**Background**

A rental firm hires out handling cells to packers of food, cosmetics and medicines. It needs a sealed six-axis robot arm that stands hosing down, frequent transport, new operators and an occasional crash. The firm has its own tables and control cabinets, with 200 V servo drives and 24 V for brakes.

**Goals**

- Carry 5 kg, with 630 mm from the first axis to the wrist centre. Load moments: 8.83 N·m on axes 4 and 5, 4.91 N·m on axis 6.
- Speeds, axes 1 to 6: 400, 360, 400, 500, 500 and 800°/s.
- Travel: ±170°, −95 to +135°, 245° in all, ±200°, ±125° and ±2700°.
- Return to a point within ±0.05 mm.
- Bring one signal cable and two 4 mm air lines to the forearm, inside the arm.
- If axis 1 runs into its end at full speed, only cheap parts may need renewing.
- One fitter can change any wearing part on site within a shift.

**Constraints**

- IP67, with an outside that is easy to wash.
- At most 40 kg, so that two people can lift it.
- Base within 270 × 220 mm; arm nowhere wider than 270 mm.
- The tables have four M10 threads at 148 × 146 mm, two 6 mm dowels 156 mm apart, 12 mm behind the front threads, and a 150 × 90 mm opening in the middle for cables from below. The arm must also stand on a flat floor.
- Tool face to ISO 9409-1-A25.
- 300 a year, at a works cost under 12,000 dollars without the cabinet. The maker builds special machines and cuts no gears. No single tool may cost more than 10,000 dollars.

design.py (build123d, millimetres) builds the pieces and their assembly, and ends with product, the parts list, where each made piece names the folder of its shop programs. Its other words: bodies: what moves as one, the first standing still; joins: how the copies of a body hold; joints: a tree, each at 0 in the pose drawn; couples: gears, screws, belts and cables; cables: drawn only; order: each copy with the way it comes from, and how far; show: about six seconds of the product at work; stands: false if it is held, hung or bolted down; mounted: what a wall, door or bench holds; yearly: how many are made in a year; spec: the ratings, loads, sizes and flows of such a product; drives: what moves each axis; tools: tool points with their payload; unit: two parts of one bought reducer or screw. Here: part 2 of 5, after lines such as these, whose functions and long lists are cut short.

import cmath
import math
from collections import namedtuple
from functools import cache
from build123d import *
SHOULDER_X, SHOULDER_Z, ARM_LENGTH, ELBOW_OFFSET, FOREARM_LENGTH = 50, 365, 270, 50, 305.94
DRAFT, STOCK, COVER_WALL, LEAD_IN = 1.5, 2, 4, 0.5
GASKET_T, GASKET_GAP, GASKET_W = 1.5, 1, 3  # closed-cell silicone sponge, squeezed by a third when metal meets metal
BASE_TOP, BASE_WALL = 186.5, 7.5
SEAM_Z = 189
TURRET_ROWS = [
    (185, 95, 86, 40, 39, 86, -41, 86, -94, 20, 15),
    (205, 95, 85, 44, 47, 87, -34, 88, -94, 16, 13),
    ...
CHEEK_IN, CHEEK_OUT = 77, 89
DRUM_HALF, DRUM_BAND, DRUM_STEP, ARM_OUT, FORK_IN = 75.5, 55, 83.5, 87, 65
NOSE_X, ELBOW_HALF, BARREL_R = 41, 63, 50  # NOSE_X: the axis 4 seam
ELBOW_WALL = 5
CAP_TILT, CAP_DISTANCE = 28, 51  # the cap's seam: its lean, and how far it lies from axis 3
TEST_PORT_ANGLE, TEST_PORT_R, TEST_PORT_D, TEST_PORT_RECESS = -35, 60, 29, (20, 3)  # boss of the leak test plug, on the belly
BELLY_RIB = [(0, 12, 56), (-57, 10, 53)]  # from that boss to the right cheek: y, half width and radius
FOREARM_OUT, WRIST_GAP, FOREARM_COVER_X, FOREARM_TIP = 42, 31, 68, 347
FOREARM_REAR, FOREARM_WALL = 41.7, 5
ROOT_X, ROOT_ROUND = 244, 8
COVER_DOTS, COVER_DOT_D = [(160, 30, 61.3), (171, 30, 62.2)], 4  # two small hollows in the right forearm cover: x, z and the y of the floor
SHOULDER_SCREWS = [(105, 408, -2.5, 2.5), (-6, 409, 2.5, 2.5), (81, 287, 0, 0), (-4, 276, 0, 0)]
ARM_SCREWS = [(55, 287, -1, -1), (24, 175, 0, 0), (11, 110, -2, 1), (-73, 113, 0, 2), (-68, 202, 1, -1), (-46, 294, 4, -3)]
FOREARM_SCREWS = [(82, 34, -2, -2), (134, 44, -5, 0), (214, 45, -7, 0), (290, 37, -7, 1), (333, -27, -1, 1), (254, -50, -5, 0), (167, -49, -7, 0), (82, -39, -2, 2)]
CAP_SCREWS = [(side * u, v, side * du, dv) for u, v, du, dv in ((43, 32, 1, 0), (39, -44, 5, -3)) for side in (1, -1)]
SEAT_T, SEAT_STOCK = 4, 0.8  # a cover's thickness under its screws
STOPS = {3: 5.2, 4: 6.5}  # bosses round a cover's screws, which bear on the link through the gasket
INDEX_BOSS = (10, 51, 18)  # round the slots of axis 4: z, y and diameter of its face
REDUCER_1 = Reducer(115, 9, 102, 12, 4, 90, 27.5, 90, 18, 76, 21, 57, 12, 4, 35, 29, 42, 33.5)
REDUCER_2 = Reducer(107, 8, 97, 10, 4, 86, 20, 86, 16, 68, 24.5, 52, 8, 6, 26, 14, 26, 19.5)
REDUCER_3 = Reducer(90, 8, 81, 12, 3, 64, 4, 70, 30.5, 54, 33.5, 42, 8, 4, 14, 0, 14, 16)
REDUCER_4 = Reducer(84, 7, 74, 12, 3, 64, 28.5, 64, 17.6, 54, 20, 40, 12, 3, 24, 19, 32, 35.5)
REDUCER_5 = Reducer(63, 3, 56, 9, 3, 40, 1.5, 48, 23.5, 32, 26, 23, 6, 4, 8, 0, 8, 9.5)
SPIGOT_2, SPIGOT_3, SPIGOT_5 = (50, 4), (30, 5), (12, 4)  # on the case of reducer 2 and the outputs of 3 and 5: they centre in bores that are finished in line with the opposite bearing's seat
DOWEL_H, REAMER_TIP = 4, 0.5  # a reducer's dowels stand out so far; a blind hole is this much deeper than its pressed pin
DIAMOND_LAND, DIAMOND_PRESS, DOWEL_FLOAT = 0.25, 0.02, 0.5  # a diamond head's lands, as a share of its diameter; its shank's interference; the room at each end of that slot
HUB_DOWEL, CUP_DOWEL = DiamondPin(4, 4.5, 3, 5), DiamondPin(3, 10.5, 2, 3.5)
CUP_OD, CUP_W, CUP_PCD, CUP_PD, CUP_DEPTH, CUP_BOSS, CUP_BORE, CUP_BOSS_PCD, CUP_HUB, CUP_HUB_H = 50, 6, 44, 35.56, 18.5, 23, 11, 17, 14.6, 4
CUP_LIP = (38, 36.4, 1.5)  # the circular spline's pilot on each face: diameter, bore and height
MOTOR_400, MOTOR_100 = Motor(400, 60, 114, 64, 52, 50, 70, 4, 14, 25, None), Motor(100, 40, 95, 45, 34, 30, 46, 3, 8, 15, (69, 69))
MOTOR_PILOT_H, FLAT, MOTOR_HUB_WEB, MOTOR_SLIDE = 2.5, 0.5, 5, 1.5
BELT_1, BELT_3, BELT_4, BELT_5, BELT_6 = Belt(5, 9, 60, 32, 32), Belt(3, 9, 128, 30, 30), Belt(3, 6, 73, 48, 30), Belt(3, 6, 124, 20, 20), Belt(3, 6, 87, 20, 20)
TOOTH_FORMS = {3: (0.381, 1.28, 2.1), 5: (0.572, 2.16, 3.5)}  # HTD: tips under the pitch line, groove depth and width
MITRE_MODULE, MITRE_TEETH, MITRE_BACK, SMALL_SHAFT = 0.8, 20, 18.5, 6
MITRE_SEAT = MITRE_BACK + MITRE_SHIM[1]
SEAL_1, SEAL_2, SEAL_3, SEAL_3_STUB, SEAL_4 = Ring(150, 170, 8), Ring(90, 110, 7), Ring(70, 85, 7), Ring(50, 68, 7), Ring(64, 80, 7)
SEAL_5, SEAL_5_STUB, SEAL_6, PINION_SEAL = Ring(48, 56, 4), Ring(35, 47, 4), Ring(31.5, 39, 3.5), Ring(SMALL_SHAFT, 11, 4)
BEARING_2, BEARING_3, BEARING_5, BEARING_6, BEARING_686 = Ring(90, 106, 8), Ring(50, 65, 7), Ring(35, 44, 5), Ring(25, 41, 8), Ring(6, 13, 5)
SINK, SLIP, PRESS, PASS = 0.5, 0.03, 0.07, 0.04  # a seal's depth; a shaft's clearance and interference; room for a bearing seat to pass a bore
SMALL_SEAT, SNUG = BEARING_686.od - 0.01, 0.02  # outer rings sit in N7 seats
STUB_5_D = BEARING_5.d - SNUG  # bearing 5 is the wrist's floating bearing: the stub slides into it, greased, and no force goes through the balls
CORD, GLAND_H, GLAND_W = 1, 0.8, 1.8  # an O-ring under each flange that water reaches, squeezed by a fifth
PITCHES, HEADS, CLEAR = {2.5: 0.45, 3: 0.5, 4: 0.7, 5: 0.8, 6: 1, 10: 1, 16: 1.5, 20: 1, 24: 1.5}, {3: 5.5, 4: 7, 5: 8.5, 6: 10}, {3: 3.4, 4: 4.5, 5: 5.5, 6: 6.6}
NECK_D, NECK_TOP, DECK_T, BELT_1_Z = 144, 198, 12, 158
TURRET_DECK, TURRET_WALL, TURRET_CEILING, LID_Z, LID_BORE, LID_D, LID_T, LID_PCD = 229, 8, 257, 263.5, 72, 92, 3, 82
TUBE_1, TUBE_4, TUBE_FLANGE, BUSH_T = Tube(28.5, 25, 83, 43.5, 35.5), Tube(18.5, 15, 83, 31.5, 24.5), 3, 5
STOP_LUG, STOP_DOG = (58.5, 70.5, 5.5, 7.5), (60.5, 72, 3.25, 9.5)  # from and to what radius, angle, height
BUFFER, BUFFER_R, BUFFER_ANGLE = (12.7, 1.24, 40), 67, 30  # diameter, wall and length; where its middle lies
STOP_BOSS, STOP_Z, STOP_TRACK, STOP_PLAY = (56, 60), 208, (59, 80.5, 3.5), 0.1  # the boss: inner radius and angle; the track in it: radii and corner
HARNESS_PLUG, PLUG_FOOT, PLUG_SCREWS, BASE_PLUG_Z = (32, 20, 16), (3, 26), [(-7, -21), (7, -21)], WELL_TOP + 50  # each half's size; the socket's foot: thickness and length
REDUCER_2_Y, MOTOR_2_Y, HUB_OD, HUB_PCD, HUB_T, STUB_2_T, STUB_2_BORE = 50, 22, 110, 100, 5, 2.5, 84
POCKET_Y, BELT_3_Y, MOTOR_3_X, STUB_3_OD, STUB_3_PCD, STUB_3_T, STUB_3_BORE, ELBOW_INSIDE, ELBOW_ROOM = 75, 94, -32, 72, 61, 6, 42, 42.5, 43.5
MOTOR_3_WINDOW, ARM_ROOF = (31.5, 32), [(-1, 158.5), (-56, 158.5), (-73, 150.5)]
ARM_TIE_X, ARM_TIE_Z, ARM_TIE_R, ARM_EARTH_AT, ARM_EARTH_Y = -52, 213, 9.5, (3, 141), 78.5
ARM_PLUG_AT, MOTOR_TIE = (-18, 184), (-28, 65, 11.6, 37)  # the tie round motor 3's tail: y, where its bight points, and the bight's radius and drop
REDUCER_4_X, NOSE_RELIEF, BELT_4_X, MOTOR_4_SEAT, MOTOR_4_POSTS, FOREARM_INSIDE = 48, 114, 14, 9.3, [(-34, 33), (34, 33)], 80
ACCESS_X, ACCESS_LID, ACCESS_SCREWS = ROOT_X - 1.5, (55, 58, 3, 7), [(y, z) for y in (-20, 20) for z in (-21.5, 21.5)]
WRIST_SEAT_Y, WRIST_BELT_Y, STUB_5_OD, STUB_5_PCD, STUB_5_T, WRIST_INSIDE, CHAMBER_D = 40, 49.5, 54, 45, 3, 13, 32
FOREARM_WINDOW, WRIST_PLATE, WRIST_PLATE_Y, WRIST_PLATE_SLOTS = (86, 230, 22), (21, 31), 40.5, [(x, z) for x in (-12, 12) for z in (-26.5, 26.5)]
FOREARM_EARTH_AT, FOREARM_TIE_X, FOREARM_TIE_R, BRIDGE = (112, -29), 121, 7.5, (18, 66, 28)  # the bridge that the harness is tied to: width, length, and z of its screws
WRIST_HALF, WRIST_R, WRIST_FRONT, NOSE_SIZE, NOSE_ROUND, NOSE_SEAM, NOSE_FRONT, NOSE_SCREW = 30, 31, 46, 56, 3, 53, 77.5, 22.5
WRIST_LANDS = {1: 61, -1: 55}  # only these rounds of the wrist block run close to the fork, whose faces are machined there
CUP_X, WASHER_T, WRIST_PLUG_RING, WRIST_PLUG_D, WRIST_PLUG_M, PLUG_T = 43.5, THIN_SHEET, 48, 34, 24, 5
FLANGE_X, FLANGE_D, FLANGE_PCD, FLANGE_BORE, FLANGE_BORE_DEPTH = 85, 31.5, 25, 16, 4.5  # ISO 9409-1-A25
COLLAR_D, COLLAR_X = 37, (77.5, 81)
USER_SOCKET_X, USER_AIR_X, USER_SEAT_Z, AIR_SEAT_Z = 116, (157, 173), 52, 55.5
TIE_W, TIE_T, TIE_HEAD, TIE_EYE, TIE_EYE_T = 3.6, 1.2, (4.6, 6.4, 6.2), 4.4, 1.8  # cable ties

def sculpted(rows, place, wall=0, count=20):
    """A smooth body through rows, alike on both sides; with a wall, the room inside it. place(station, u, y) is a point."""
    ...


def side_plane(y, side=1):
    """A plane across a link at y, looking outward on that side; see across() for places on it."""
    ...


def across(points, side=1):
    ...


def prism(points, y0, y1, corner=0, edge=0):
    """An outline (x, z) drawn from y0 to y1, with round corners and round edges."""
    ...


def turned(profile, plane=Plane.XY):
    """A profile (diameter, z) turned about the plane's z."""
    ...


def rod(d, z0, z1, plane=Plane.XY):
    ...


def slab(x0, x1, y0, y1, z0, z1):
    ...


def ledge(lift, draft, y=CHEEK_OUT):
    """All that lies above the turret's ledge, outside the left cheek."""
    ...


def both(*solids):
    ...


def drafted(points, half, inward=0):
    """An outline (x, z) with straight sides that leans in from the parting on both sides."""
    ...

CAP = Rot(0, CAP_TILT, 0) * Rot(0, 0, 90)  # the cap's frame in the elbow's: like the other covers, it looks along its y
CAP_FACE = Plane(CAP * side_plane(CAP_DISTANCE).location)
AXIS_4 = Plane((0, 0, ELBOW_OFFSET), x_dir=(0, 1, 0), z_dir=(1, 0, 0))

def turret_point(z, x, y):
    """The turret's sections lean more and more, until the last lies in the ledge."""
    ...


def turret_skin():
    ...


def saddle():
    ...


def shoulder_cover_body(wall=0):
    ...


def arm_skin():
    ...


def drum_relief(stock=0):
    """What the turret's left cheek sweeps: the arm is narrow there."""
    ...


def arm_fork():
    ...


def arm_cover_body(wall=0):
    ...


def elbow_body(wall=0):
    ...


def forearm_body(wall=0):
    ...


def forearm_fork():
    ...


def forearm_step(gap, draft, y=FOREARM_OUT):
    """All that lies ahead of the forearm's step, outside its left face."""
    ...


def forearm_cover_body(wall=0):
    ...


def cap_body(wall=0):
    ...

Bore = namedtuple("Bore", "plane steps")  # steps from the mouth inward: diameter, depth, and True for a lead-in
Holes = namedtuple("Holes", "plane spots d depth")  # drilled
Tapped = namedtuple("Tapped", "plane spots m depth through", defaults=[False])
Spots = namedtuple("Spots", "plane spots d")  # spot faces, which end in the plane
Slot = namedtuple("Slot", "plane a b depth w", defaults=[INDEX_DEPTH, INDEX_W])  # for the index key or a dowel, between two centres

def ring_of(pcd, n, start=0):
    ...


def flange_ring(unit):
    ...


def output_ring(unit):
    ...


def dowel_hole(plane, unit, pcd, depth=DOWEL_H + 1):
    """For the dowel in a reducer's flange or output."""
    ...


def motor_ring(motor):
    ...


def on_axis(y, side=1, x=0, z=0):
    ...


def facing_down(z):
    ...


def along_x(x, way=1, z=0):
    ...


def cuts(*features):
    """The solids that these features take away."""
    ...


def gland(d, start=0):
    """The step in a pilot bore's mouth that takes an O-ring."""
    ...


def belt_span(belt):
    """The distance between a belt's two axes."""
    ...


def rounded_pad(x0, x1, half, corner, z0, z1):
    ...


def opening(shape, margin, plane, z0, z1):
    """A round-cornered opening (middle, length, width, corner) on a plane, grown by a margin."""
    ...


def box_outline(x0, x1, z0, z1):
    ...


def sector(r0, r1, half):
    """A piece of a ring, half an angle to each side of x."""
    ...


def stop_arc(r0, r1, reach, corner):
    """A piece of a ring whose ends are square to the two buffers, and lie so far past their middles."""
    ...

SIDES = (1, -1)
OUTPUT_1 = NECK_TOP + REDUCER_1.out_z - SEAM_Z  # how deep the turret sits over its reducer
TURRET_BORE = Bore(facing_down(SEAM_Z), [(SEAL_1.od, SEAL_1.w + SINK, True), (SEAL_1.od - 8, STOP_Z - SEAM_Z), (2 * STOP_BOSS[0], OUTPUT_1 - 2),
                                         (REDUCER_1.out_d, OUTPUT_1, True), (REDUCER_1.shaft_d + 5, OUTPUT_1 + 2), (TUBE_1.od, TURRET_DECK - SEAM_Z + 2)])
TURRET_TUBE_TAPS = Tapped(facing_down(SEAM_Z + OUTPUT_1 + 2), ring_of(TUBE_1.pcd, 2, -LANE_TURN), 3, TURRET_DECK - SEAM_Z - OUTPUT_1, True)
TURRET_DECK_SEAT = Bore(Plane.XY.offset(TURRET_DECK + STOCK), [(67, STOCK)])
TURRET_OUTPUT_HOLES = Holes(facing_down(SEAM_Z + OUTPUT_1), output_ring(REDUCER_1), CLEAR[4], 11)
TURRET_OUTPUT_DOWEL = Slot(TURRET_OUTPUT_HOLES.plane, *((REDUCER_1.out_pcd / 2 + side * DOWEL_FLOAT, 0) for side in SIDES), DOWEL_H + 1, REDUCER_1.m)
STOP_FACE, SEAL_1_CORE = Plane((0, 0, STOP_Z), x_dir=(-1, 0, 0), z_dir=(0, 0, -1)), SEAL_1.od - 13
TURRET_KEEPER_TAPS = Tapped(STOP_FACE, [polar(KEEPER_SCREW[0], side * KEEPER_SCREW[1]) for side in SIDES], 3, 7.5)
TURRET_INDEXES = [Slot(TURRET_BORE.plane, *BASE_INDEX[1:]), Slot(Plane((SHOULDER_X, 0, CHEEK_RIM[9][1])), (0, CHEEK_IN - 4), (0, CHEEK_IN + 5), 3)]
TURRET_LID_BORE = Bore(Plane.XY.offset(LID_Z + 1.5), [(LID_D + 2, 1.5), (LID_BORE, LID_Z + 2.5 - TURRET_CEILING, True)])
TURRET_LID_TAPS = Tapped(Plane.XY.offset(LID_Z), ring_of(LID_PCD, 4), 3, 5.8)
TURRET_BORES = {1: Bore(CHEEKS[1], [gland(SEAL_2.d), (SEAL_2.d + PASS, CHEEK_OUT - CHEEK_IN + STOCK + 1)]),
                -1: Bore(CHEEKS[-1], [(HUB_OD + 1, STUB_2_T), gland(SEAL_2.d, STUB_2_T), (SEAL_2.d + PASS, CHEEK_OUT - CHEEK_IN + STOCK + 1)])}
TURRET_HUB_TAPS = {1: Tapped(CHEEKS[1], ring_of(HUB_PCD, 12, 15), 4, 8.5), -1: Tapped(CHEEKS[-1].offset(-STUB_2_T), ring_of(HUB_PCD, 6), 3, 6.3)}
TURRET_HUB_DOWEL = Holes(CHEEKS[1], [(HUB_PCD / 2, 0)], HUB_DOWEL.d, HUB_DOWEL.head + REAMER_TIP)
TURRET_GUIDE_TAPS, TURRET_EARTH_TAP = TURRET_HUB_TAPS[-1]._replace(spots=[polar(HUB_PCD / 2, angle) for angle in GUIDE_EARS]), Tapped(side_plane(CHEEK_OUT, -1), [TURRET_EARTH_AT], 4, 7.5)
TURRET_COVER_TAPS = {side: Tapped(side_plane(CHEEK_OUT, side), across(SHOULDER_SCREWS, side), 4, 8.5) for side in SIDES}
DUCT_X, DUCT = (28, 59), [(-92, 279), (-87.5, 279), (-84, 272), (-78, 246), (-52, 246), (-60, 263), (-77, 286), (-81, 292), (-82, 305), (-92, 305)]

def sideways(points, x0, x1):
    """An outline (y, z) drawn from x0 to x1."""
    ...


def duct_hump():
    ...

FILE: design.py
@cache
def turret_room():
    floor = TURRET_DECK + 1.5
    with BuildPart() as room:
        add(sculpted(TURRET_ROWS, turret_point, TURRET_WALL, count=14))
        add(prism([(-100, floor), (89, floor), (77, TURRET_CEILING), (-100, TURRET_CEILING)], -100, 100), mode=Mode.INTERSECT)
        add([rod(10, TURRET_CEILING - 3, LID_Z, Plane((x, y, 0))) for x, y in TURRET_LID_TAPS.spots], mode=Mode.SUBTRACT)
        add(sideways(DUCT, *DUCT_X))  # the harness climbs into the right cover
    return room.part


def lug_room():
    """The cored room under the turret's deck, which leaves the stop's boss hanging at the back."""
    with BuildPart() as room:
        with BuildSketch(Plane.XY.offset(STOP_Z - 2 * STOCK)):
            add(sector(0, SEAL_1_CORE / 2, 180 - STOP_BOSS[1]))
        extrude(amount=SEAM_Z + OUTPUT_1 - 2 + STOCK - STOP_Z)
    return room.part


def stop_track():
    return stop_arc(*STOP_TRACK[:2], BUFFER[2] / 2 + STOP_PLAY, STOP_TRACK[2])


def make_turret():
    with BuildPart() as turret:
        add(turret_skin())
        add(saddle(), mode=Mode.SUBTRACT)
        add([*both(ledge(0, -DRAFT)), slab(-150, 150, -150, 150, 100, SEAM_Z)], mode=Mode.SUBTRACT)
        add(duct_hump())
        add(turret_room(), mode=Mode.SUBTRACT)
        add(cuts(TURRET_BORE, TURRET_LID_BORE, *TURRET_BORES.values()), mode=Mode.SUBTRACT)
        add([*cuts(TURRET_DECK_SEAT), lug_room()], mode=Mode.SUBTRACT)
        with BuildSketch(STOP_FACE):
            add(stop_track())
        extrude(amount=-BUFFER[0] - STOP_PLAY, mode=Mode.SUBTRACT)
        add(cuts(TURRET_OUTPUT_HOLES, TURRET_TUBE_TAPS, TURRET_LID_TAPS, *TURRET_HUB_TAPS.values(), *TURRET_COVER_TAPS.values()), mode=Mode.SUBTRACT)
        add(cuts(TURRET_OUTPUT_DOWEL, TURRET_KEEPER_TAPS, TURRET_HUB_DOWEL, TURRET_GUIDE_TAPS, TURRET_EARTH_TAP, *TURRET_INDEXES), mode=Mode.SUBTRACT)
    return turret.part


MOTOR_3_Z = ARM_LENGTH - math.sqrt(belt_span(BELT_3) ** 2 - MOTOR_3_X ** 2)
MOTOR_3_SLOTS = [(x, z) for x in (-35.5, 35.5) for z in (1, 21)]
ARM_DRUM_BORES = {
    1: Bore(side_plane(DRUM_HALF), [(SEAL_2.od, SEAL_2.w + SINK, True), (REDUCER_2.od + 1, DRUM_HALF - REDUCER_2_Y),
                                    (REDUCER_2.low_d + 1, DRUM_HALF - REDUCER_2_Y + REDUCER_2.low + 1), (SPIGOT_2[0], DRUM_HALF - MOTOR_2_Y + 3, True)]),
    -1: Bore(side_plane(DRUM_HALF, -1), [(SEAL_2.od, SEAL_2.w + SINK, True), (BEARING_2.od - SNUG, SEAL_2.w + SINK + BEARING_2.w, True), (101, 23)])}
ARM_MOTOR_SEAT = Bore(Plane((0, MOTOR_2_Y - STOCK, 0), x_dir=(1, 0, 0), z_dir=(0, -1, 0)), [(86, STOCK), (MOTOR_400.pilot, STOCK + 1.5, True)])
ARM_MOTOR_TAPS = Tapped(side_plane(REDUCER_2_Y - REDUCER_2.low - 1), motor_ring(MOTOR_400), 4, 9, True)
ARM_REDUCER_2_TAPS = Tapped(side_plane(REDUCER_2_Y), flange_ring(REDUCER_2), 4, 9.5)
ARM_REDUCER_2_DOWEL = dowel_hole(ARM_REDUCER_2_TAPS.plane, REDUCER_2, REDUCER_2.pcd)
ARM_ELBOW_BORES = {side: Bore(on_axis(ARM_OUT, side, 0, ARM_LENGTH), [(d + 2, ARM_OUT - POCKET_Y), gland(pilot, ARM_OUT - POCKET_Y), (pilot + room, ARM_OUT - FORK_IN + STOCK + 1)])
                   for side, d, pilot, room in ((1, REDUCER_3.od, REDUCER_3.top_d, SNUG), (-1, STUB_3_OD, BEARING_3.d, PASS))}
ARM_ELBOW_TAPS = {side: Tapped(on_axis(POCKET_Y, side, 0, ARM_LENGTH), spots, 3, 6.8) for side, spots in ((1, flange_ring(REDUCER_3)), (-1, ring_of(STUB_3_PCD, 6)))}
ARM_REDUCER_3_DOWEL = dowel_hole(ARM_ELBOW_TAPS[1].plane, REDUCER_3, REDUCER_3.pcd)
ARM_INDEXES = [Slot(side_plane(DRUM_HALF), (0, -62), (0, -74)), Slot(along_x(64, 1, ARM_LENGTH), (4 - FORK_IN, 0), (-FORK_IN - 1, 0), 19)]
ARM_PLATE_TAPS = Tapped(on_axis(POCKET_Y, 1, MOTOR_3_X, MOTOR_3_Z), across(MOTOR_3_SLOTS), 4, 9)
ARM_PLATE_SEAT = box_outline(MOTOR_3_X - 41, MOTOR_3_X + 41, MOTOR_3_Z - 9, MOTOR_3_Z + 33)
ARM_WINDOW = box_outline(*(middle + side * half for middle, half in zip((MOTOR_3_X, MOTOR_3_Z), MOTOR_3_WINDOW) for side in (-1, 1)))
ARM_WINDOW_Y, ARM_MILLED_CORNER = FORK_IN - 2, 4.5  # motor 3's window is milled down to here
ARM_COVER_TAPS = {side: Tapped(side_plane(ARM_OUT, side), across(ARM_SCREWS, side), 4, 8.5) for side in SIDES}
ARM_TIE_SEAT = Spots(on_axis(POCKET_Y, -1, ARM_TIE_X + ARM_TIE_R, ARM_TIE_Z), [(6.5, 0)], 18)
ARM_TIE_TAP = Tapped(ARM_TIE_SEAT.plane, [(TIE_HEAD[0] + TIE_EYE, 0)], 4, 5.3)
ARM_PLUG_TAPS = Tapped(on_axis(POCKET_Y, -1, *ARM_PLUG_AT), PLUG_SCREWS, 3, 5.8)
ARM_PLUG_SEAT = ((0, -PLUG_FOOT[1] / 2), HARNESS_PLUG[0] + 3, PLUG_FOOT[1] + 3, ARM_MILLED_CORNER)
ARM_EARTH_SEAT = Spots(side_plane(ARM_EARTH_Y, -1), [ARM_EARTH_AT], 15)
ARM_EARTH_TAP = Tapped(*ARM_EARTH_SEAT[:2], 4, 7.2)
ARM_POCKET = [(-66, 93), (-4, 93), (2, 104), (6, 119), (16, 130), (20, 158), (16, 172), (21, 186), (34, 200), (45, 222), (55, 251), (56, 272), (47, 284), (49, 299), (38, 313), (20, 320), (-3, 319),
              (-24, 312), (-36, 303), (-39, 288), (-52, 278), (-61, 248), (-65, 216), (-61, 202), (-69, 186), (-72, 150), (-72, 124), (-65, 116)]


def arm_pockets():
    left, right = both(prism(ARM_POCKET, POCKET_Y + 1.5, ARM_OUT + 14, corner=4))
    return [left, right - rod(12, POCKET_Y, ARM_EARTH_Y + 1.5, on_axis(0, -1, *ARM_EARTH_AT))]


@cache
def arm_room():
    floor = POCKET_Y + 1.5
    with BuildPart() as room:
        add(turned([(0, -54), (118, -54), (126, -48), (126, 34), (112, 36), (106, MOTOR_2_Y - STOCK), (0, MOTOR_2_Y - STOCK)], side_plane(0)))
        add(prism([(-62, -8), (0, 0), (46, 38), (27, 79), (19, 110), (18, 135), *ARM_ROOF, (-73, 80)], -53, 18, corner=5))
        add(prism([(-69, 36), (-30, 57), (8, 64), (30, 60), (23, 86), (17, 110), (16, 135), *((x + 1, z - 1) for x, z in [(-3, ARM_ROOF[0][1]), *ARM_ROOF[1:]]), (-72, 80)], -56, 55, corner=4))
        add(prism([(-58, 12), (-44, 34), (-24, 50), (4, 55), (28, 47), (37, 50), (25, 76), (-68, 70), (-66, 30)], 10, 33))
        add(prism([(-67, 46), (-34, 60), (4, 68), (6, 100), (12, 118), (11, 138), *((x + 2, z - 2) for x, z in [(-5, ARM_ROOF[0][1]), *ARM_ROOF[1:]]), (-71, 100)], -68, FORK_IN, corner=3))
        add([rod(11, 60, 80, on_axis(0, 1, MOTOR_3_X + x, MOTOR_3_Z + z)) for x, z in MOTOR_3_SLOTS], mode=Mode.SUBTRACT)
        (x0, z0), _, (x1, z1), _ = ARM_WINDOW
        add(prism([(x0, z0), (x1, z0), (x1, z1), (ARM_ROOF[1][0], z1), (x0, z1 - 3.5)], 14, ARM_WINDOW_Y + 0.5, corner=3))  # motor 3 lies here
        add(prism(box_outline(x0 + STOCK, x1 - STOCK, z0 + STOCK, z1 - STOCK), ARM_WINDOW_Y - 1, floor + 3, corner=5))
        add(prism(box_outline(-58, -8, 96, 152), -floor - 3, -60, corner=8))  # the harness comes out here
        add(arm_pockets())
    return room.part


def make_upper_arm():
    with BuildPart() as arm:
        add(arm_skin())
        add(both(slab(-150, 150, ARM_OUT, 120, -200, 400)), mode=Mode.SUBTRACT)
        add(arm_room(), mode=Mode.SUBTRACT)
        add(both(drum_relief()), mode=Mode.SUBTRACT)
        add(arm_fork(), mode=Mode.SUBTRACT)
        add([*cuts(*ARM_DRUM_BORES.values(), *ARM_ELBOW_BORES.values()), prism(ARM_PLATE_SEAT, POCKET_Y, ARM_OUT + 1, corner=ARM_MILLED_CORNER)], mode=Mode.SUBTRACT)
        add([*cuts(ARM_MOTOR_SEAT, ARM_TIE_SEAT, ARM_EARTH_SEAT), prism(ARM_WINDOW, ARM_WINDOW_Y, ARM_OUT + 1, corner=ARM_MILLED_CORNER)], mode=Mode.SUBTRACT)
        add(opening(ARM_PLUG_SEAT, 0, ARM_PLUG_TAPS.plane, 0, 3), mode=Mode.SUBTRACT)
        add(cuts(ARM_REDUCER_2_DOWEL, ARM_REDUCER_3_DOWEL, ARM_EARTH_TAP, ARM_PLUG_TAPS, *ARM_INDEXES), mode=Mode.SUBTRACT)
        add(cuts(ARM_MOTOR_TAPS, ARM_REDUCER_2_TAPS, ARM_PLATE_TAPS, ARM_TIE_TAP, *ARM_ELBOW_TAPS.values(), *ARM_COVER_TAPS.values()), mode=Mode.SUBTRACT)
    return arm.part


OUTPUT_3 = POCKET_Y + REDUCER_3.t - REDUCER_3.out_z
MOTOR_4_Z = ELBOW_OFFSET - belt_span(BELT_4)
ELBOW_BORES = {1: Bore(side_plane(ELBOW_HALF), [(SEAL_3.od, SEAL_3.w + SINK, True), (REDUCER_3.top_d + 4, ELBOW_HALF - OUTPUT_3 - 2.5), (REDUCER_3.out_d + 1, ELBOW_HALF - OUTPUT_3),
                                                (SPIGOT_3[0], ELBOW_HALF - ELBOW_INSIDE + 2, True)]),
               -1: Bore(side_plane(ELBOW_HALF, -1), [(SEAL_3_STUB.od, SEAL_3_STUB.w + SINK, True), (BEARING_3.od - SNUG, SEAL_3_STUB.w + SINK + BEARING_3.w, True), (58, ELBOW_HALF - 30),
                                                    (50, ELBOW_HALF + ELBOW_INSIDE)])}
ELBOW_OUTPUT_HOLES = Holes(side_plane(OUTPUT_3), output_ring(REDUCER_3), CLEAR[4], OUTPUT_3 - ELBOW_INSIDE + 1)
ELBOW_OUTPUT_DOWEL = dowel_hole(ELBOW_OUTPUT_HOLES.plane, REDUCER_3, REDUCER_3.out_pcd)
ELBOW_NOSE_BORE = Bore(along_x(REDUCER_4_X, 1, ELBOW_OFFSET), [gland(REDUCER_4.low_d), (REDUCER_4.low_d, REDUCER_4.low + 1)])
ELBOW_REDUCER_TAPS = Tapped(ELBOW_NOSE_BORE.plane, flange_ring(REDUCER_4), 3, 8)
ELBOW_REDUCER_DOWEL = dowel_hole(ELBOW_NOSE_BORE.plane, REDUCER_4, REDUCER_4.pcd)
ELBOW_INDEXES = {1: Slot(on_axis(INDEX_BOSS[1], 1, NOSE_X, ELBOW_OFFSET + INDEX_BOSS[0]), (-5, 0), (6, 0)), -1: Slot(ELBOW_BORES[-1].plane, (41, 0), (BARREL_R + 3, 0))}
ELBOW_POST_FACES = Spots(along_x(MOTOR_4_SEAT, -1), [(y, -z) for y, z in MOTOR_4_POSTS], 18)
ELBOW_POST_TAPS = Tapped(ELBOW_POST_FACES.plane, ELBOW_POST_FACES.spots, 4, 8.5)
ELBOW_CAP_TAPS = Tapped(CAP_FACE, across(CAP_SCREWS), 3, 6.5)
TEST_PORT = Plane(Rot(0, 90 - TEST_PORT_ANGLE, 0) * Pos(0, 0, TEST_PORT_R))
ELBOW_PORT_FACE, ELBOW_PORT_TAP, ELBOW_PORT_HOLE = Spots(TEST_PORT, [(0, 0)], TEST_PORT_RECESS[0]), Tapped(TEST_PORT, [(0, 0)], 10, 10), Holes(TEST_PORT, [(0, 0)], 4, 28)


def index_boss(z):
    """The seam of axis 4 runs through it."""
    rise, y, d = INDEX_BOSS
    return turned([(0, y - 7.5), (d + 7, y - 7.5), (d, y), (0, y)], on_axis(0, 1, NOSE_X, z + rise))

@cache
def elbow_skin(stock=0):
    half, end = ELBOW_HALF + stock, 2 * BARREL_R - 5 * (ELBOW_HALF + stock) / ELBOW_HALF
    with BuildPart() as skin:
        add([elbow_body(), index_boss(ELBOW_OFFSET)])
        if stock:
            add(drafted(box_outline(-150, NOSE_X + 1.4 * stock, -100, 150), 70), mode=Mode.INTERSECT)
            add(rod(REDUCER_4.od + 2 * stock, NOSE_X - 2, REDUCER_4_X + 5, AXIS_4) & drafted(box_outline(0, REDUCER_4_X + 1.4 * stock, -100, 150), 50))
        add(turned([(0, -half), (end, -half), (2 * BARREL_R, 0), (end, half), (0, half)], side_plane(0)))
        add(turned([(0, -18), (TEST_PORT_D + 9, -18), (TEST_PORT_D, TEST_PORT_RECESS[1]), (0, TEST_PORT_RECESS[1] + 0.6)], TEST_PORT))
        add(Solid.make_loft([Wire.make_polygon([TEST_PORT.from_local_coords((u, y, v - TEST_PORT_R)) for u, v in ((-w - 2, 42), (w + 2, 42), (w, top), (-w, top))]) for y, w, top in BELLY_RIB], True))
    return skin.part


@cache
def elbow_room():
    with BuildPart() as room:
        add(elbow_body(ELBOW_WALL))
        add(slab(-120, NOSE_X - 11, -70, 70, -70, 110), mode=Mode.INTERSECT)
        add([*both(rod(2 * BARREL_R - 3, ELBOW_ROOM, 70, side_plane(0))), rod(REDUCER_3.out_d, ELBOW_INSIDE - 1.5, 70, side_plane(0))], mode=Mode.SUBTRACT)
        add([prism(box_outline(MOTOR_4_SEAT - 1.5, NOSE_X, z - 7, z + 7), y - math.copysign(5.5, y), math.copysign(60, y), corner=2) for y, z in MOTOR_4_POSTS], mode=Mode.SUBTRACT)
        add([CAP * rod(11, CAP_DISTANCE - 11, 70, on_axis(0, 1, u, v)) for u, v, *_ in CAP_SCREWS], mode=Mode.SUBTRACT)
    return room.part


def make_elbow_housing():
    with BuildPart() as elbow:
        add(elbow_skin())
        add(CAP * slab(-90, 90, CAP_DISTANCE, 140, -130, 130), mode=Mode.SUBTRACT)
        add([elbow_room(), rod(NOSE_RELIEF, NOSE_X, BARREL_R + 6, AXIS_4)], mode=Mode.SUBTRACT)
        add(rod(REDUCER_4.od, NOSE_X - 1, REDUCER_4_X, AXIS_4))
        add(cuts(*ELBOW_BORES.values(), ELBOW_NOSE_BORE, ELBOW_POST_FACES, ELBOW_PORT_FACE), mode=Mode.SUBTRACT)
        add(cuts(ELBOW_OUTPUT_HOLES, ELBOW_REDUCER_TAPS, ELBOW_POST_TAPS, ELBOW_CAP_TAPS, ELBOW_PORT_TAP), mode=Mode.SUBTRACT)
        add(cuts(ELBOW_PORT_HOLE, ELBOW_OUTPUT_DOWEL, ELBOW_REDUCER_DOWEL, *ELBOW_INDEXES.values()), mode=Mode.SUBTRACT)
    return elbow.part


OUTPUT_4 = REDUCER_4_X + REDUCER_4.out_z
MOTOR_X = {1: FOREARM_LENGTH - belt_span(BELT_5), -1: FOREARM_LENGTH - belt_span(BELT_6)}
FOREARM_BORE = Bore(along_x(FOREARM_REAR, -1), [(d, x - FOREARM_REAR, *lead) for d, x, *lead in (
    (REDUCER_4.od + 3, OUTPUT_4 - 9.2, True), (SEAL_4.od, OUTPUT_4 - 2, True), (REDUCER_4.out_d, OUTPUT_4, True),
    (REDUCER_4.shaft_d + 5, OUTPUT_4 + 2), (TUBE_4.od, FOREARM_INSIDE + 2))])
FOREARM_TUBE_TAPS = Tapped(along_x(OUTPUT_4 + 2, -1), ring_of(TUBE_4.pcd, 2, 90), 3, FOREARM_INSIDE - OUTPUT_4, True)
FOREARM_OUTPUT_HOLES = Holes(along_x(OUTPUT_4, -1), output_ring(REDUCER_4), CLEAR[3], FOREARM_INSIDE - OUTPUT_4 + 1)
FOREARM_OUTPUT_DOWEL = dowel_hole(FOREARM_OUTPUT_HOLES.plane, REDUCER_4, REDUCER_4.out_pcd)
FOREARM_HEAD_SEAT = Spots(along_x(FOREARM_INSIDE), [(0, 0)], 47)
FOREARM_ACCESS = Bore(along_x(ACCESS_X), [(FOREARM_HEAD_SEAT.d + 3 * CORD, GLAND_H), (FOREARM_HEAD_SEAT.d, 12)])
FOREARM_ACCESS_TAPS = Tapped(FOREARM_ACCESS.plane, ACCESS_SCREWS, 3, 6)
ACCESS_SEAT_HALF = ACCESS_LID[0] / 2 + 1.5
FOREARM_BORES = {side: Bore(on_axis(FOREARM_OUT, side, FOREARM_LENGTH), [(d + 1, FOREARM_OUT - WRIST_SEAT_Y), gland(pilot, FOREARM_OUT - WRIST_SEAT_Y), (pilot + room, FOREARM_OUT - WRIST_GAP + STOCK + 1)])
                 for side, d, pilot, room in ((1, REDUCER_5.od, REDUCER_5.top_d, SNUG), (-1, STUB_5_OD, STUB_5_D, PASS))}
FOREARM_WRIST_TAPS = {side: Tapped(on_axis(WRIST_SEAT_Y, side, FOREARM_LENGTH), spots, 3, 5.8) for side, spots in ((1, flange_ring(REDUCER_5)), (-1, ring_of(STUB_5_PCD, 6)))}
FOREARM_REDUCER_DOWEL = dowel_hole(FOREARM_WRIST_TAPS[1].plane, REDUCER_5, REDUCER_5.pcd)
WRIST_INDEX_Z = -10
FOREARM_INDEXES = [Slot(on_axis(INDEX_BOSS[1], 1, NOSE_X, INDEX_BOSS[0]), *ELBOW_INDEXES[1][1:]), Slot(along_x(FOREARM_TIP, 1, WRIST_INDEX_Z), (4 - WRIST_GAP, 0), (-WRIST_GAP - 1, 0), 7)]
FOREARM_EARTH_TAP = Tapped(side_plane(FOREARM_OUT), across([FOREARM_EARTH_AT]), 4, 8, True)
FOREARM_BRIDGE_TAPS = Tapped(on_axis(FOREARM_OUT, -1, FOREARM_TIE_X), [(0, side * BRIDGE[2]) for side in SIDES], 3, 8, True)
FOREARM_PLATE_TAPS = {side: Tapped(on_axis(WRIST_PLATE_Y, side, MOTOR_X[side]), WRIST_PLATE_SLOTS, 3, 7, True) for side in SIDES}
WRIST_PLATE_SEAT = ((0, 0), 2 * (WRIST_PLATE[0] + MOTOR_SLIDE), 2 * WRIST_PLATE[1], 3)
FOREARM_COVER_TAPS = {side: Tapped(side_plane(FOREARM_OUT, side), across(FOREARM_SCREWS, side), 3, 6.5) for side in SIDES}
FOREARM_USER_SEATS = [Spots(Plane.XY.offset(USER_SEAT_Z), [(USER_SOCKET_X, 0)], 21), Spots(Plane.XY.offset(AIR_SEAT_Z), [(x, 0) for x in USER_AIR_X], 15)]
FOREARM_USER_TAPS = [Tapped(*seat[:2], m, seat.plane.origin.Z - USER_SEAT_Z + 9, True) for seat, m in zip(FOREARM_USER_SEATS, (16, 10))]


@cache
def forearm_skin():
    x0, x1 = USER_AIR_X[0] - 11, USER_AIR_X[1] + 11
    with BuildPart() as skin:
        add([forearm_body(), index_boss(0)])
        add(drafted([(x0 - 5, USER_SEAT_Z - 2), (x1 + 5, USER_SEAT_Z - 2), (x1, AIR_SEAT_Z + 1.5), (x0, AIR_SEAT_Z + 1.5)], 10.5))  # pad of the air outlets
    return skin.part


def forearm_windows():
    x0, x1, half = FOREARM_WINDOW
    return prism(box_outline(x0, x1, -half, half), -FOREARM_OUT - 16, FOREARM_OUT + 16, corner=5)


@cache
def forearm_room():
    web = FOREARM_OUT - 7
    with BuildPart() as room:
        add(forearm_body(FOREARM_WALL))
        add(prism([(FOREARM_INSIDE + 1.5, -65), (210, -65), (224, -47), (ROOT_X - 7, -28), (ROOT_X - 7, 28), (224, 45), (206, 65), (FOREARM_INSIDE + 1.5, 65)], -web, web), mode=Mode.INTERSECT)
        add(both(*(rod(11, FOREARM_OUT - 11, 50, on_axis(0, 1, x, z)) for x, z, *_ in FOREARM_SCREWS if x < ROOT_X)), mode=Mode.SUBTRACT)
        add(rounded_pad(USER_SOCKET_X - 14, USER_AIR_X[1] + 11, 13, 10, USER_SEAT_Z - 8, 60), mode=Mode.SUBTRACT)
        add([rod(10, ACCESS_X - 11, ROOT_X, Plane((0, y, z), z_dir=(1, 0, 0))) for y, z in ACCESS_SCREWS], mode=Mode.SUBTRACT)
        add(forearm_windows())
    return room.part


def make_forearm():
    with BuildPart() as forearm:
        add(forearm_skin())
        add([*both(forearm_step(0, -DRAFT)), slab(0, FOREARM_REAR, -70, 70, -70, 70)], mode=Mode.SUBTRACT)
        add(forearm_fork(), mode=Mode.SUBTRACT)
        add(forearm_room(), mode=Mode.SUBTRACT)
        add(cuts(FOREARM_BORE, FOREARM_ACCESS, *FOREARM_BORES.values(), *FOREARM_USER_SEATS), mode=Mode.SUBTRACT)
        add([*cuts(FOREARM_HEAD_SEAT), slab(ACCESS_X, ROOT_X + 6, -ACCESS_SEAT_HALF, ACCESS_SEAT_HALF, -60, 60)], mode=Mode.SUBTRACT)
        add([opening(WRIST_PLATE_SEAT, 0.5, taps.plane, 0, 3) for taps in FOREARM_PLATE_TAPS.values()], mode=Mode.SUBTRACT)
        add(cuts(FOREARM_OUTPUT_DOWEL, FOREARM_REDUCER_DOWEL, FOREARM_ACCESS_TAPS, FOREARM_EARTH_TAP, FOREARM_BRIDGE_TAPS, *FOREARM_INDEXES), mode=Mode.SUBTRACT)
        add(cuts(FOREARM_OUTPUT_HOLES, FOREARM_TUBE_TAPS, *FOREARM_WRIST_TAPS.values(), *FOREARM_PLATE_TAPS.values(), *FOREARM_COVER_TAPS.values(), *FOREARM_USER_TAPS), mode=Mode.SUBTRACT)
    return forearm.part


Cover = namedtuple("Cover", "body y screws m")  # y: the face that it is screwed to
SHOULDER_COVER, ARM_COVER = Cover(shoulder_cover_body, CHEEK_OUT, SHOULDER_SCREWS, 4), Cover(arm_cover_body, ARM_OUT, ARM_SCREWS, 4)
FOREARM_COVER, ELBOW_CAP = Cover(forearm_cover_body, FOREARM_OUT, FOREARM_SCREWS, 3), Cover(cap_body, CAP_DISTANCE, CAP_SCREWS, 3)


def cover_seats(cover, side=1):
    plane, spots = side_plane(cover.y + GASKET_GAP + SEAT_T, side), across(cover.screws, side)
    return Spots(plane, spots, HEADS[cover.m] + 1), Holes(plane, spots, CLEAR[cover.m], SEAT_T + GASKET_GAP + 0.5)


@cache
def cover_shell(cover_body):
    return cover_body() - cover_body(COVER_WALL)


def cover_piece(cover, side=1):
    with BuildPart() as shell:
        add(cover_shell(cover.body))
        add([rod(STOPS[cover.m], cover.y, cover.y + GASKET_GAP + 1, on_axis(0, 1, x, z)) for x, z, *_ in cover.screws])
        if side < 0:
            mirror(about=Plane.XZ, mode=Mode.REPLACE)
        for feature in cover_seats(cover, side):
            add(cuts(feature), mode=Mode.SUBTRACT)
    return shell.part


def make_left_shoulder_cover():
    return cover_piece(SHOULDER_COVER)


def make_right_shoulder_cover():
    return cover_piece(SHOULDER_COVER, -1)


def make_left_arm_cover():
    return cover_piece(ARM_COVER)


def make_right_arm_cover():
    return cover_piece(ARM_COVER, -1)


def make_left_forearm_cover():
    return cover_piece(FOREARM_COVER)


FOREARM_COVER_DOTS = [Spots(side_plane(y, -1), [(x, z)], COVER_DOT_D) for x, z, y in COVER_DOTS]


def make_right_forearm_cover():
    with BuildPart() as cover:
        add(cover_piece(FOREARM_COVER, -1))
        add(cuts(*FOREARM_COVER_DOTS), mode=Mode.SUBTRACT)
    return cover.part


def make_elbow_cap():
    return cover_piece(ELBOW_CAP)


# Turned pieces: steps outside and inside, each a diameter and the z at which it ends.
Round = namedtuple("Round", "start outside inside lead", defaults=[[], 0])  # lead: the length of a taper on the end, where it passes an O-ring
EDGE, LEAD_ANGLE, HUB_LEAD, STUB_LEAD = 0.4, 20, 1.5, 1  # chamfer on turned edges; that taper's angle and lengths. Its corners are polished round
HUB_WEB = CHEEK_OUT - REDUCER_2_Y - REDUCER_2.out_z
STUB_5_END = WRIST_SEAT_Y - MITRE_SEAT
MITRE_TOE = 5.5  # where the bevel shafts end, from the wrist centre
BEARING_6_X = CUP_X + CUP_DEPTH + WASHER_T
CUP_BACK = CUP_X - CUP_W
RUNNING_RING = Round(BASE_TOP, [(SEAL_1.d, NECK_TOP)], [(NECK_D - 0.1, NECK_TOP)])
SHOULDER_HUB = Round(-HUB_T, [(HUB_OD, 0), (SEAL_2.d, 22)], [(76, 7), (30, HUB_WEB), (REDUCER_2.out_d, 22)], HUB_LEAD)
SHOULDER_STUB = Round(-STUB_2_T, [(HUB_OD, 0), (BEARING_2.d, 27.5)], [(STUB_2_BORE, 27.5)], STUB_LEAD)
ELBOW_STUB = Round(-STUB_3_T, [(STUB_3_OD, 0), (BEARING_3.d, 27.5)], [(STUB_3_BORE, 27.5)], STUB_LEAD)
WRIST_STUB = Round(-STUB_5_T, [(STUB_5_OD, 0), (STUB_5_D, STUB_5_END)],
                   [(SMALL_SEAT, BEARING_686.w - STUB_5_T), (PINION_SEAL.od, 8), (9, STUB_5_END - BEARING_686.w), (SMALL_SEAT, STUB_5_END)], STUB_LEAD)
# The circular spline centres in the wrist block, and by its lips centres the carrier and the nose plate; these two have room in the block.
BEARING_CARRIER = Round(0, [(CUP_OD - 0.2, 3.5), (22, CUP_BACK - MITRE_SEAT)],
                        [(CUP_LIP[0], CUP_LIP[2] + 0.1), (17, 5), (SMALL_SEAT, 10), (11, CUP_BACK - MITRE_SEAT - BEARING_686.w), (SMALL_SEAT, CUP_BACK - MITRE_SEAT)])
NOSE_PLATE = Round(CUP_X, [(CUP_OD - 0.2, WRIST_FRONT), (78, NOSE_SEAM), (BEARING_6.od - 0.01, BEARING_6_X)], [(CUP_LIP[0], BEARING_6_X)], 1)  # before its square is milled
PINION_SHAFT = Round(-WRIST_BELT_Y - 3, [(MOTOR_100.shaft_d - 0.01, -WRIST_SEAT_Y - STUB_5_T), (SMALL_SHAFT, -MITRE_TOE)])
WAVE_SHAFT = Round(-CUP_X, [(SMALL_SHAFT, CUP_HUB_H - CUP_BACK), (8, 5 - CUP_BACK), (SMALL_SHAFT, -MITRE_TOE)])
SHAFT_FLATS = {"pinion": [(-18, -MITRE_TOE, SMALL_SHAFT), (PINION_SHAFT.start, -45, 8)], "wave": [(-18, -MITRE_TOE, SMALL_SHAFT), (-CUP_X, -33.6, SMALL_SHAFT)]}  # z from, z to, diameter
TOOL_FLANGE = Round(-FLANGE_X, [(FLANGE_D, -BEARING_6_X - 9.5), (28.5, -BEARING_6_X - BEARING_6.w), (BEARING_6.d, -BEARING_6_X), (CUP_BORE - 0.02, 4 - BEARING_6_X)],
                    [(FLANGE_BORE, FLANGE_BORE_DEPTH - FLANGE_X)])
FLANGE_COLLAR = Round(COLLAR_X[0], [(COLLAR_D, COLLAR_X[1])], [(FLANGE_D - PRESS, COLLAR_X[1])])
LID_GROOVE, LID_CORD = (69, 2, 4.6), 2  # an O-ring's groove: diameter, z from, z to
TURRET_LID = Round(-LID_T, [(LID_D, 0), (LID_BORE - 0.06, 6.5)])
WRIST_PLUG = Round(0, [(WRIST_PLUG_D - 0.3, PLUG_T), (WRIST_PLUG_M, 15.5)])
WRIST_PLUG_RELIEF = (WRIST_PLUG_M - 2, PLUG_T + 0.7, PLUG_T + 4.2)  # between its O-ring and its thread
PLUG_O_RING = WRIST_PLUG_M + 1  # the ring's bore: the thread passes through it without touching
CABLE_TUBE_1, CABLE_TUBE_4 = (Round(-TUBE_FLANGE, [(t.flange, 0), (t.od - 0.1, 8), (t.od - 0.6, t.length)], [(t.bore, t.length)]) for t in (TUBE_1, TUBE_4))


def tip_d(teeth, pitch):
    return teeth * pitch / math.pi - 2 * TOOTH_FORMS[pitch][0]


HOLLOW_PULLEY_1, HOLLOW_PULLEY_4 = (Round(start, [(round(tip) + 5, flange), (tip, end)], [(unit.end_d + SNUG, 0), (unit.bore, end)])
                                    for belt, unit, start, flange, end in ((BELT_1, REDUCER_1, -3, 1, 12), (BELT_4, REDUCER_4, -6, -5, 4)) for tip in [tip_d(belt.driven, belt.pitch)])


def round_profile(piece):
    """Half the section as (diameter, z): the outside from its start, then back along the inside, with its edges broken."""
    def run(steps):
        starts = [piece.start, *(z for _, z in steps)]
        return [point for (d, z), z0 in zip(steps, starts) for point in ((d / 2, z0), (d / 2, z))]

    end = piece.outside[-1][1]
    inside = piece.inside if piece.inside and piece.inside[-1][1] == end else [*piece.inside, (0, end)]
    corners, profile = [complex(*p) for p in (*run(piece.outside), *run(inside)[::-1])], []
    for a, b, c in zip([corners[-1], *corners], corners, [*corners[1:], corners[0]]):
        size = min(EDGE, abs(b - a) / 2.5, abs(c - b) / 2.5)
        broken = ((c - b) / (b - a)).imag > 0 and b.real > 0 and size > 0.15
        if piece.lead and b == complex(piece.outside[-1][0] / 2, end):
            profile += [b - 1j * piece.lead, b - piece.lead * math.tan(math.radians(LEAD_ANGLE))]
            continue
        profile += [b + (a - b) / abs(a - b) * size, b + (c - b) / abs(c - b) * size] if broken else [b]
    return [(2 * p.real, p.imag) for p in profile]


def round_piece(piece, *features):
    with BuildPart() as part:
        with BuildSketch(Plane.XZ):
            Polygon(*[(d / 2, z) for d, z in round_profile(piece)], align=None)
        revolve(axis=Axis.Z)
        if features:
            add(cuts(*features), mode=Mode.SUBTRACT)
    return part.part


def flange_holes(piece, spots, m):
    return Holes(facing_down(piece.start), spots, CLEAR[m], piece.outside[0][1] - piece.start + 0.5)


def input_ring(unit):
    return ring_of(unit.end_d - 6.5, 6)


HUB_HOLES = [flange_holes(SHOULDER_HUB, TURRET_HUB_TAPS[1].spots, 4), Holes(facing_down(SHOULDER_HUB.inside[0][1]), output_ring(REDUCER_2), CLEAR[6], 8)]
HUB_DOWEL_HOLES = [holes._replace(spots=[(pcd / 2, 0)], d=HUB_DOWEL.shank_d) for holes, pcd in zip(HUB_HOLES, (HUB_PCD, REDUCER_2.out_pcd))]
SHOULDER_STUB_HOLES = flange_holes(SHOULDER_STUB, TURRET_HUB_TAPS[-1].spots, 3)
SHOULDER_STUB_GUIDE_HOLES = flange_holes(SHOULDER_STUB, TURRET_GUIDE_TAPS.spots, 3)
ELBOW_STUB_HOLES = flange_holes(ELBOW_STUB, ARM_ELBOW_TAPS[-1].spots, 3)
WRIST_STUB_HOLES = flange_holes(WRIST_STUB, FOREARM_WRIST_TAPS[-1].spots, 3)
CARRIER_HOLES = flange_holes(BEARING_CARRIER, ring_of(CUP_PCD, 6), 3)
CUP_DOWEL_SPOTS = [(0, CUP_PCD / 2)]  # on the circular spline; the carrier is drilled from its other face
CARRIER_DOWEL_HOLES = CARRIER_HOLES._replace(spots=[(x, -y) for x, y in CUP_DOWEL_SPOTS], d=CUP_DOWEL.shank_d)
WRIST_PLUG_HOLES = Holes(facing_down(0), ring_of(20, 2), 4, 4)  # for a pin spanner
LID_HOLES = flange_holes(TURRET_LID, TURRET_LID_TAPS.spots, 3)
TUBE_1_HOLES, TUBE_4_HOLES = (Holes(facing_down(-TUBE_FLANGE), [(x, -y) for x, y in taps.spots], CLEAR[3], TUBE_FLANGE + 0.5) for taps in (TURRET_TUBE_TAPS, FOREARM_TUBE_TAPS))
PULLEY_1_HOLES, PULLEY_4_HOLES = (Holes(Plane.XY.offset(piece.outside[-1][1]), input_ring(unit), CLEAR[3], piece.outside[-1][1] + 0.01)
                                  for piece, unit in ((HOLLOW_PULLEY_1, REDUCER_1), (HOLLOW_PULLEY_4, REDUCER_4)))
FLANGE_TOOL_TAPS = Tapped(facing_down(-FLANGE_X), ring_of(FLANGE_PCD, 4, 45), 4, 6.5)
FLANGE_PIN_HOLE = Holes(facing_down(-FLANGE_X), [(0, FLANGE_PCD / 2)], 4, 6)
FLANGE_CUP_TAPS = Tapped(Plane.XY.offset(-BEARING_6_X), ring_of(CUP_BOSS_PCD, 6), 3, 6.5)


def make_running_ring():
    return round_piece(RUNNING_RING)


def make_shoulder_hub():
    return round_piece(SHOULDER_HUB, *HUB_HOLES, *HUB_DOWEL_HOLES)


def make_shoulder_stub():
    return round_piece(SHOULDER_STUB, SHOULDER_STUB_HOLES, SHOULDER_STUB_GUIDE_HOLES)


def make_elbow_stub():
    return round_piece(ELBOW_STUB, ELBOW_STUB_HOLES)


def make_wrist_stub():
    return round_piece(WRIST_STUB, WRIST_STUB_HOLES)


def make_bearing_carrier():
    return round_piece(BEARING_CARRIER, CARRIER_HOLES, CARRIER_DOWEL_HOLES)


def make_tool_flange():
    return round_piece(TOOL_FLANGE, FLANGE_TOOL_TAPS, FLANGE_PIN_HOLE, FLANGE_CUP_TAPS)


def make_flange_collar():
    return round_piece(FLANGE_COLLAR)


def grooved(piece, groove, *features):
    d, z0, z1 = groove
    with BuildPart() as plug:
        add(round_piece(piece, *features))
        add(turned([(d, z0), (d + 10, z0), (d + 10, z1), (d, z1)]), mode=Mode.SUBTRACT)
    return plug.part


ACCESS_PLUG_HOLES, ACCESS_SPIGOT = Holes(Plane.XY.offset(ACCESS_LID[2]), ACCESS_SCREWS, CLEAR[3], ACCESS_LID[2] + 0.5), (FOREARM_HEAD_SEAT.d - 0.1, 3)


def make_access_plug():
    """A lid at the root of the fork, over the screws that hold the forearm."""
    with BuildPart() as plug:
        with BuildSketch():
            RectangleRounded(*ACCESS_LID[:2], ACCESS_LID[3])
        extrude(amount=ACCESS_LID[2])
        add(rod(ACCESS_SPIGOT[0], -ACCESS_SPIGOT[1], 0))
        chamfer(plug.faces().sort_by(Axis.Z)[0].edges(), LEAD_IN)
        add(cuts(ACCESS_PLUG_HOLES), mode=Mode.SUBTRACT)
    return plug.part


def make_wrist_plug():
    return grooved(WRIST_PLUG, WRIST_PLUG_RELIEF, WRIST_PLUG_HOLES)


def make_turret_lid():
    return grooved(TURRET_LID, LID_GROOVE, LID_HOLES)


def make_base_cable_tube():
    return round_piece(CABLE_TUBE_1, TUBE_1_HOLES)


def make_elbow_cable_tube():
    return round_piece(CABLE_TUBE_4, TUBE_4_HOLES)


def make_stop_buffer():
    d, wall, length = BUFFER
    with BuildPart() as tube:
        with BuildSketch():
            Circle(d / 2)
            Circle(d / 2 - wall, mode=Mode.SUBTRACT)
        extrude(amount=length / 2, both=True)
    return tube.part


SLIDER_H = BUFFER[0] - STOP_PLAY


def slider_outline():
    return stop_arc(STOP_TRACK[0] + 3 * STOP_PLAY, STOP_TRACK[1] - 3 * STOP_PLAY, -BUFFER[2] / 2 - STOP_PLAY, 1)


def make_stop_slider():
    """It runs in the turret's track between the two buffers; its dog hangs in the way of the base's lug."""
    with BuildPart() as slider:
        with BuildSketch():
            add(slider_outline())
        extrude(amount=-SLIDER_H)
        with BuildSketch():
            add(sector(*STOP_DOG[:3]))
        extrude(amount=STOP_DOG[3])
    return slider.part


def flatted_shaft(piece, flats):
    with BuildPart() as shaft:
        add(round_piece(piece))
        add([slab(d / 2 - FLAT, d, -d, d, z0, z1) for z0, z1, d in flats], mode=Mode.SUBTRACT)
    return shaft.part


def make_pinion_shaft():
    return flatted_shaft(PINION_SHAFT, SHAFT_FLATS["pinion"])


def make_wave_shaft():
    return flatted_shaft(WAVE_SHAFT, SHAFT_FLATS["wave"])

def grooves(teeth, pitch, z0, z1):
    _, depth, width = TOOTH_FORMS[pitch]
    with BuildPart() as gaps:
        with BuildSketch(Plane.XY.offset(z0)):
            with PolarLocations(tip_d(teeth, pitch) / 2 - depth + width, teeth):
                SlotOverall(2 * width, width)
        extrude(amount=z1 - z0)
    return gaps.part


def hollow_pulley(piece, holes, belt):
    with BuildPart() as pulley:
        add(round_piece(piece, holes))
        add(grooves(belt.driven, belt.pitch, piece.outside[0][1], piece.outside[1][1] + 1), mode=Mode.SUBTRACT)
    return pulley.part


def make_base_pulley():
    return hollow_pulley(HOLLOW_PULLEY_1, PULLEY_1_HOLES, BELT_1)


def make_elbow_pulley():
    return hollow_pulley(HOLLOW_PULLEY_4, PULLEY_4_HOLES, BELT_4)


OUTPUT_5 = WRIST_SEAT_Y + REDUCER_5.t - REDUCER_5.out_z
NECK_X = 36  # where the wrist block steps down to the nose's square
NOSE_SPOTS = [(a * NOSE_SCREW, b * NOSE_SCREW) for a in SIDES for b in SIDES]
WRIST_BORES = {1: Bore(side_plane(WRIST_HALF), [(SEAL_5.od, SEAL_5.w + SINK, True), (REDUCER_5.top_d + 2, WRIST_HALF - OUTPUT_5 - 2), (REDUCER_5.out_d + 1, WRIST_HALF - OUTPUT_5),
                                                (SPIGOT_5[0], WRIST_HALF - WRIST_INSIDE + 1, True)]),
               -1: Bore(side_plane(WRIST_HALF, -1), [(SEAL_5_STUB.od, SEAL_5_STUB.w + SINK, True), (BEARING_5.od - SNUG, SEAL_5_STUB.w + SINK + BEARING_5.w, True), (41, 12),
                                                     (CHAMBER_D, WRIST_HALF + WRIST_INSIDE)])}
WRIST_OUTPUT_HOLES = Holes(side_plane(OUTPUT_5), output_ring(REDUCER_5), CLEAR[REDUCER_5.out_m], OUTPUT_5 - WRIST_INSIDE + 0.5)
WRIST_OUTPUT_DOWEL = Slot(WRIST_OUTPUT_HOLES.plane, *((REDUCER_5.out_pcd / 2 + side * DOWEL_FLOAT, 0) for side in SIDES), WRIST_OUTPUT_HOLES.depth, REDUCER_5.m)
WRIST_INDEX = Slot(side_plane(NOSE_SIZE / 2, -1), (33, WRIST_INDEX_Z), (41, WRIST_INDEX_Z))
WRIST_FRONT_BORE = Bore(along_x(WRIST_FRONT), [(CUP_OD + 3 * CORD, GLAND_H), (CUP_OD, 16, True), (23, WRIST_FRONT - 10)])  # its O-ring seals on the face
WRIST_NOSE_TAPS = Tapped(WRIST_FRONT_BORE.plane, NOSE_SPOTS, 4, 10.6)
WRIST_PLUG_BORE = Bore(facing_down(-WRIST_R), [(WRIST_PLUG_RING, 1), (WRIST_PLUG_D, PLUG_T), (PLUG_O_RING + 3 * CORD, PLUG_T + GLAND_H)])  # its O-ring seals on the face
WRIST_PLUG_TAP = Tapped(facing_down(PLUG_T - WRIST_R), [(0, 0)], WRIST_PLUG_M, 16, True)
NOSE_BORES = [Bore(facing_down(NOSE_SEAM), [gland(BEARING_6.od), (BEARING_6.od, BEARING_6_X + BEARING_6.w - NOSE_SEAM), (36.5, NOSE_FRONT - NOSE_SEAM)]),
              Bore(Plane.XY.offset(NOSE_FRONT), [(SEAL_6.od, SEAL_6.w + SINK, True)])]
NOSE_HOLES = Holes(Plane.XY.offset(NOSE_FRONT), NOSE_SPOTS, CLEAR[4], NOSE_FRONT - WRIST_FRONT)
NOSE_SCREW_SEATS = Spots(Plane.XY.offset(NOSE_FRONT - 1), NOSE_SPOTS, HEADS[4] + 0.5)
NOSE_INDEX = Slot(NOSE_HOLES.plane, (0, 24), (0, NOSE_SIZE / 2 + 3))  # it faces the tool flange's pin hole at zero
NOSE_PLATE_TAPS = Tapped(facing_down(CUP_X), CARRIER_HOLES.spots, 3, 6)
NOSE_PLATE_DOWEL_HOLES = Holes(NOSE_PLATE_TAPS.plane, CUP_DOWEL_SPOTS, CUP_DOWEL.d, CUP_DOWEL.head - CUP_W + REAMER_TIP)


def make_wrist_block():
    with BuildPart() as block:
        with BuildSketch(Plane.XZ):
            Circle(WRIST_R)
            Rectangle(NECK_X, 2 * WRIST_R, align=(Align.MIN, Align.CENTER))
        extrude(amount=NOSE_SIZE / 2, both=True)
        add([rod(d, 0, WRIST_HALF, side_plane(0, side)) for side, d in WRIST_LANDS.items()])
        with BuildSketch(along_x(NECK_X)):
            RectangleRounded(NOSE_SIZE, NOSE_SIZE, NOSE_ROUND)
        extrude(amount=WRIST_FRONT - NECK_X)
        add(cuts(*WRIST_BORES.values()), mode=Mode.SUBTRACT)
        add(cuts(WRIST_FRONT_BORE, WRIST_PLUG_BORE, WRIST_OUTPUT_HOLES, WRIST_NOSE_TAPS), mode=Mode.SUBTRACT)
        add(cuts(WRIST_PLUG_TAP, WRIST_OUTPUT_DOWEL, WRIST_INDEX), mode=Mode.SUBTRACT)
    return block.part


def make_nose_plate():
    """Its bore takes the circular spline's lip; its front spigot centres the nose and shuts the roller bearing in."""
    with BuildPart() as plate:
        add(round_piece(NOSE_PLATE))
        with BuildSketch(Plane.XY.offset(CUP_X)):
            RectangleRounded(NOSE_SIZE, NOSE_SIZE, NOSE_ROUND)
        extrude(amount=BEARING_6_X - CUP_X, mode=Mode.INTERSECT)
        add(cuts(NOSE_PLATE_TAPS, NOSE_PLATE_DOWEL_HOLES, NOSE_HOLES), mode=Mode.SUBTRACT)
    return plate.part


def make_nose():
    with BuildPart() as nose:
        with BuildSketch(Plane.XY.offset(NOSE_SEAM)):
            RectangleRounded(NOSE_SIZE, NOSE_SIZE, NOSE_ROUND)
        extrude(amount=NOSE_FRONT - NOSE_SEAM)
        add(cuts(*NOSE_BORES, NOSE_HOLES, NOSE_INDEX), mode=Mode.SUBTRACT)
        add(cuts(NOSE_SCREW_SEATS), mode=Mode.SUBTRACT)
    return nose.part


# Flat pieces lie on z = 0.
def motor_taps(motor, t):
    return Tapped(Plane.XY.offset(t), motor_ring(motor), motor.m, t + 0.5, True)
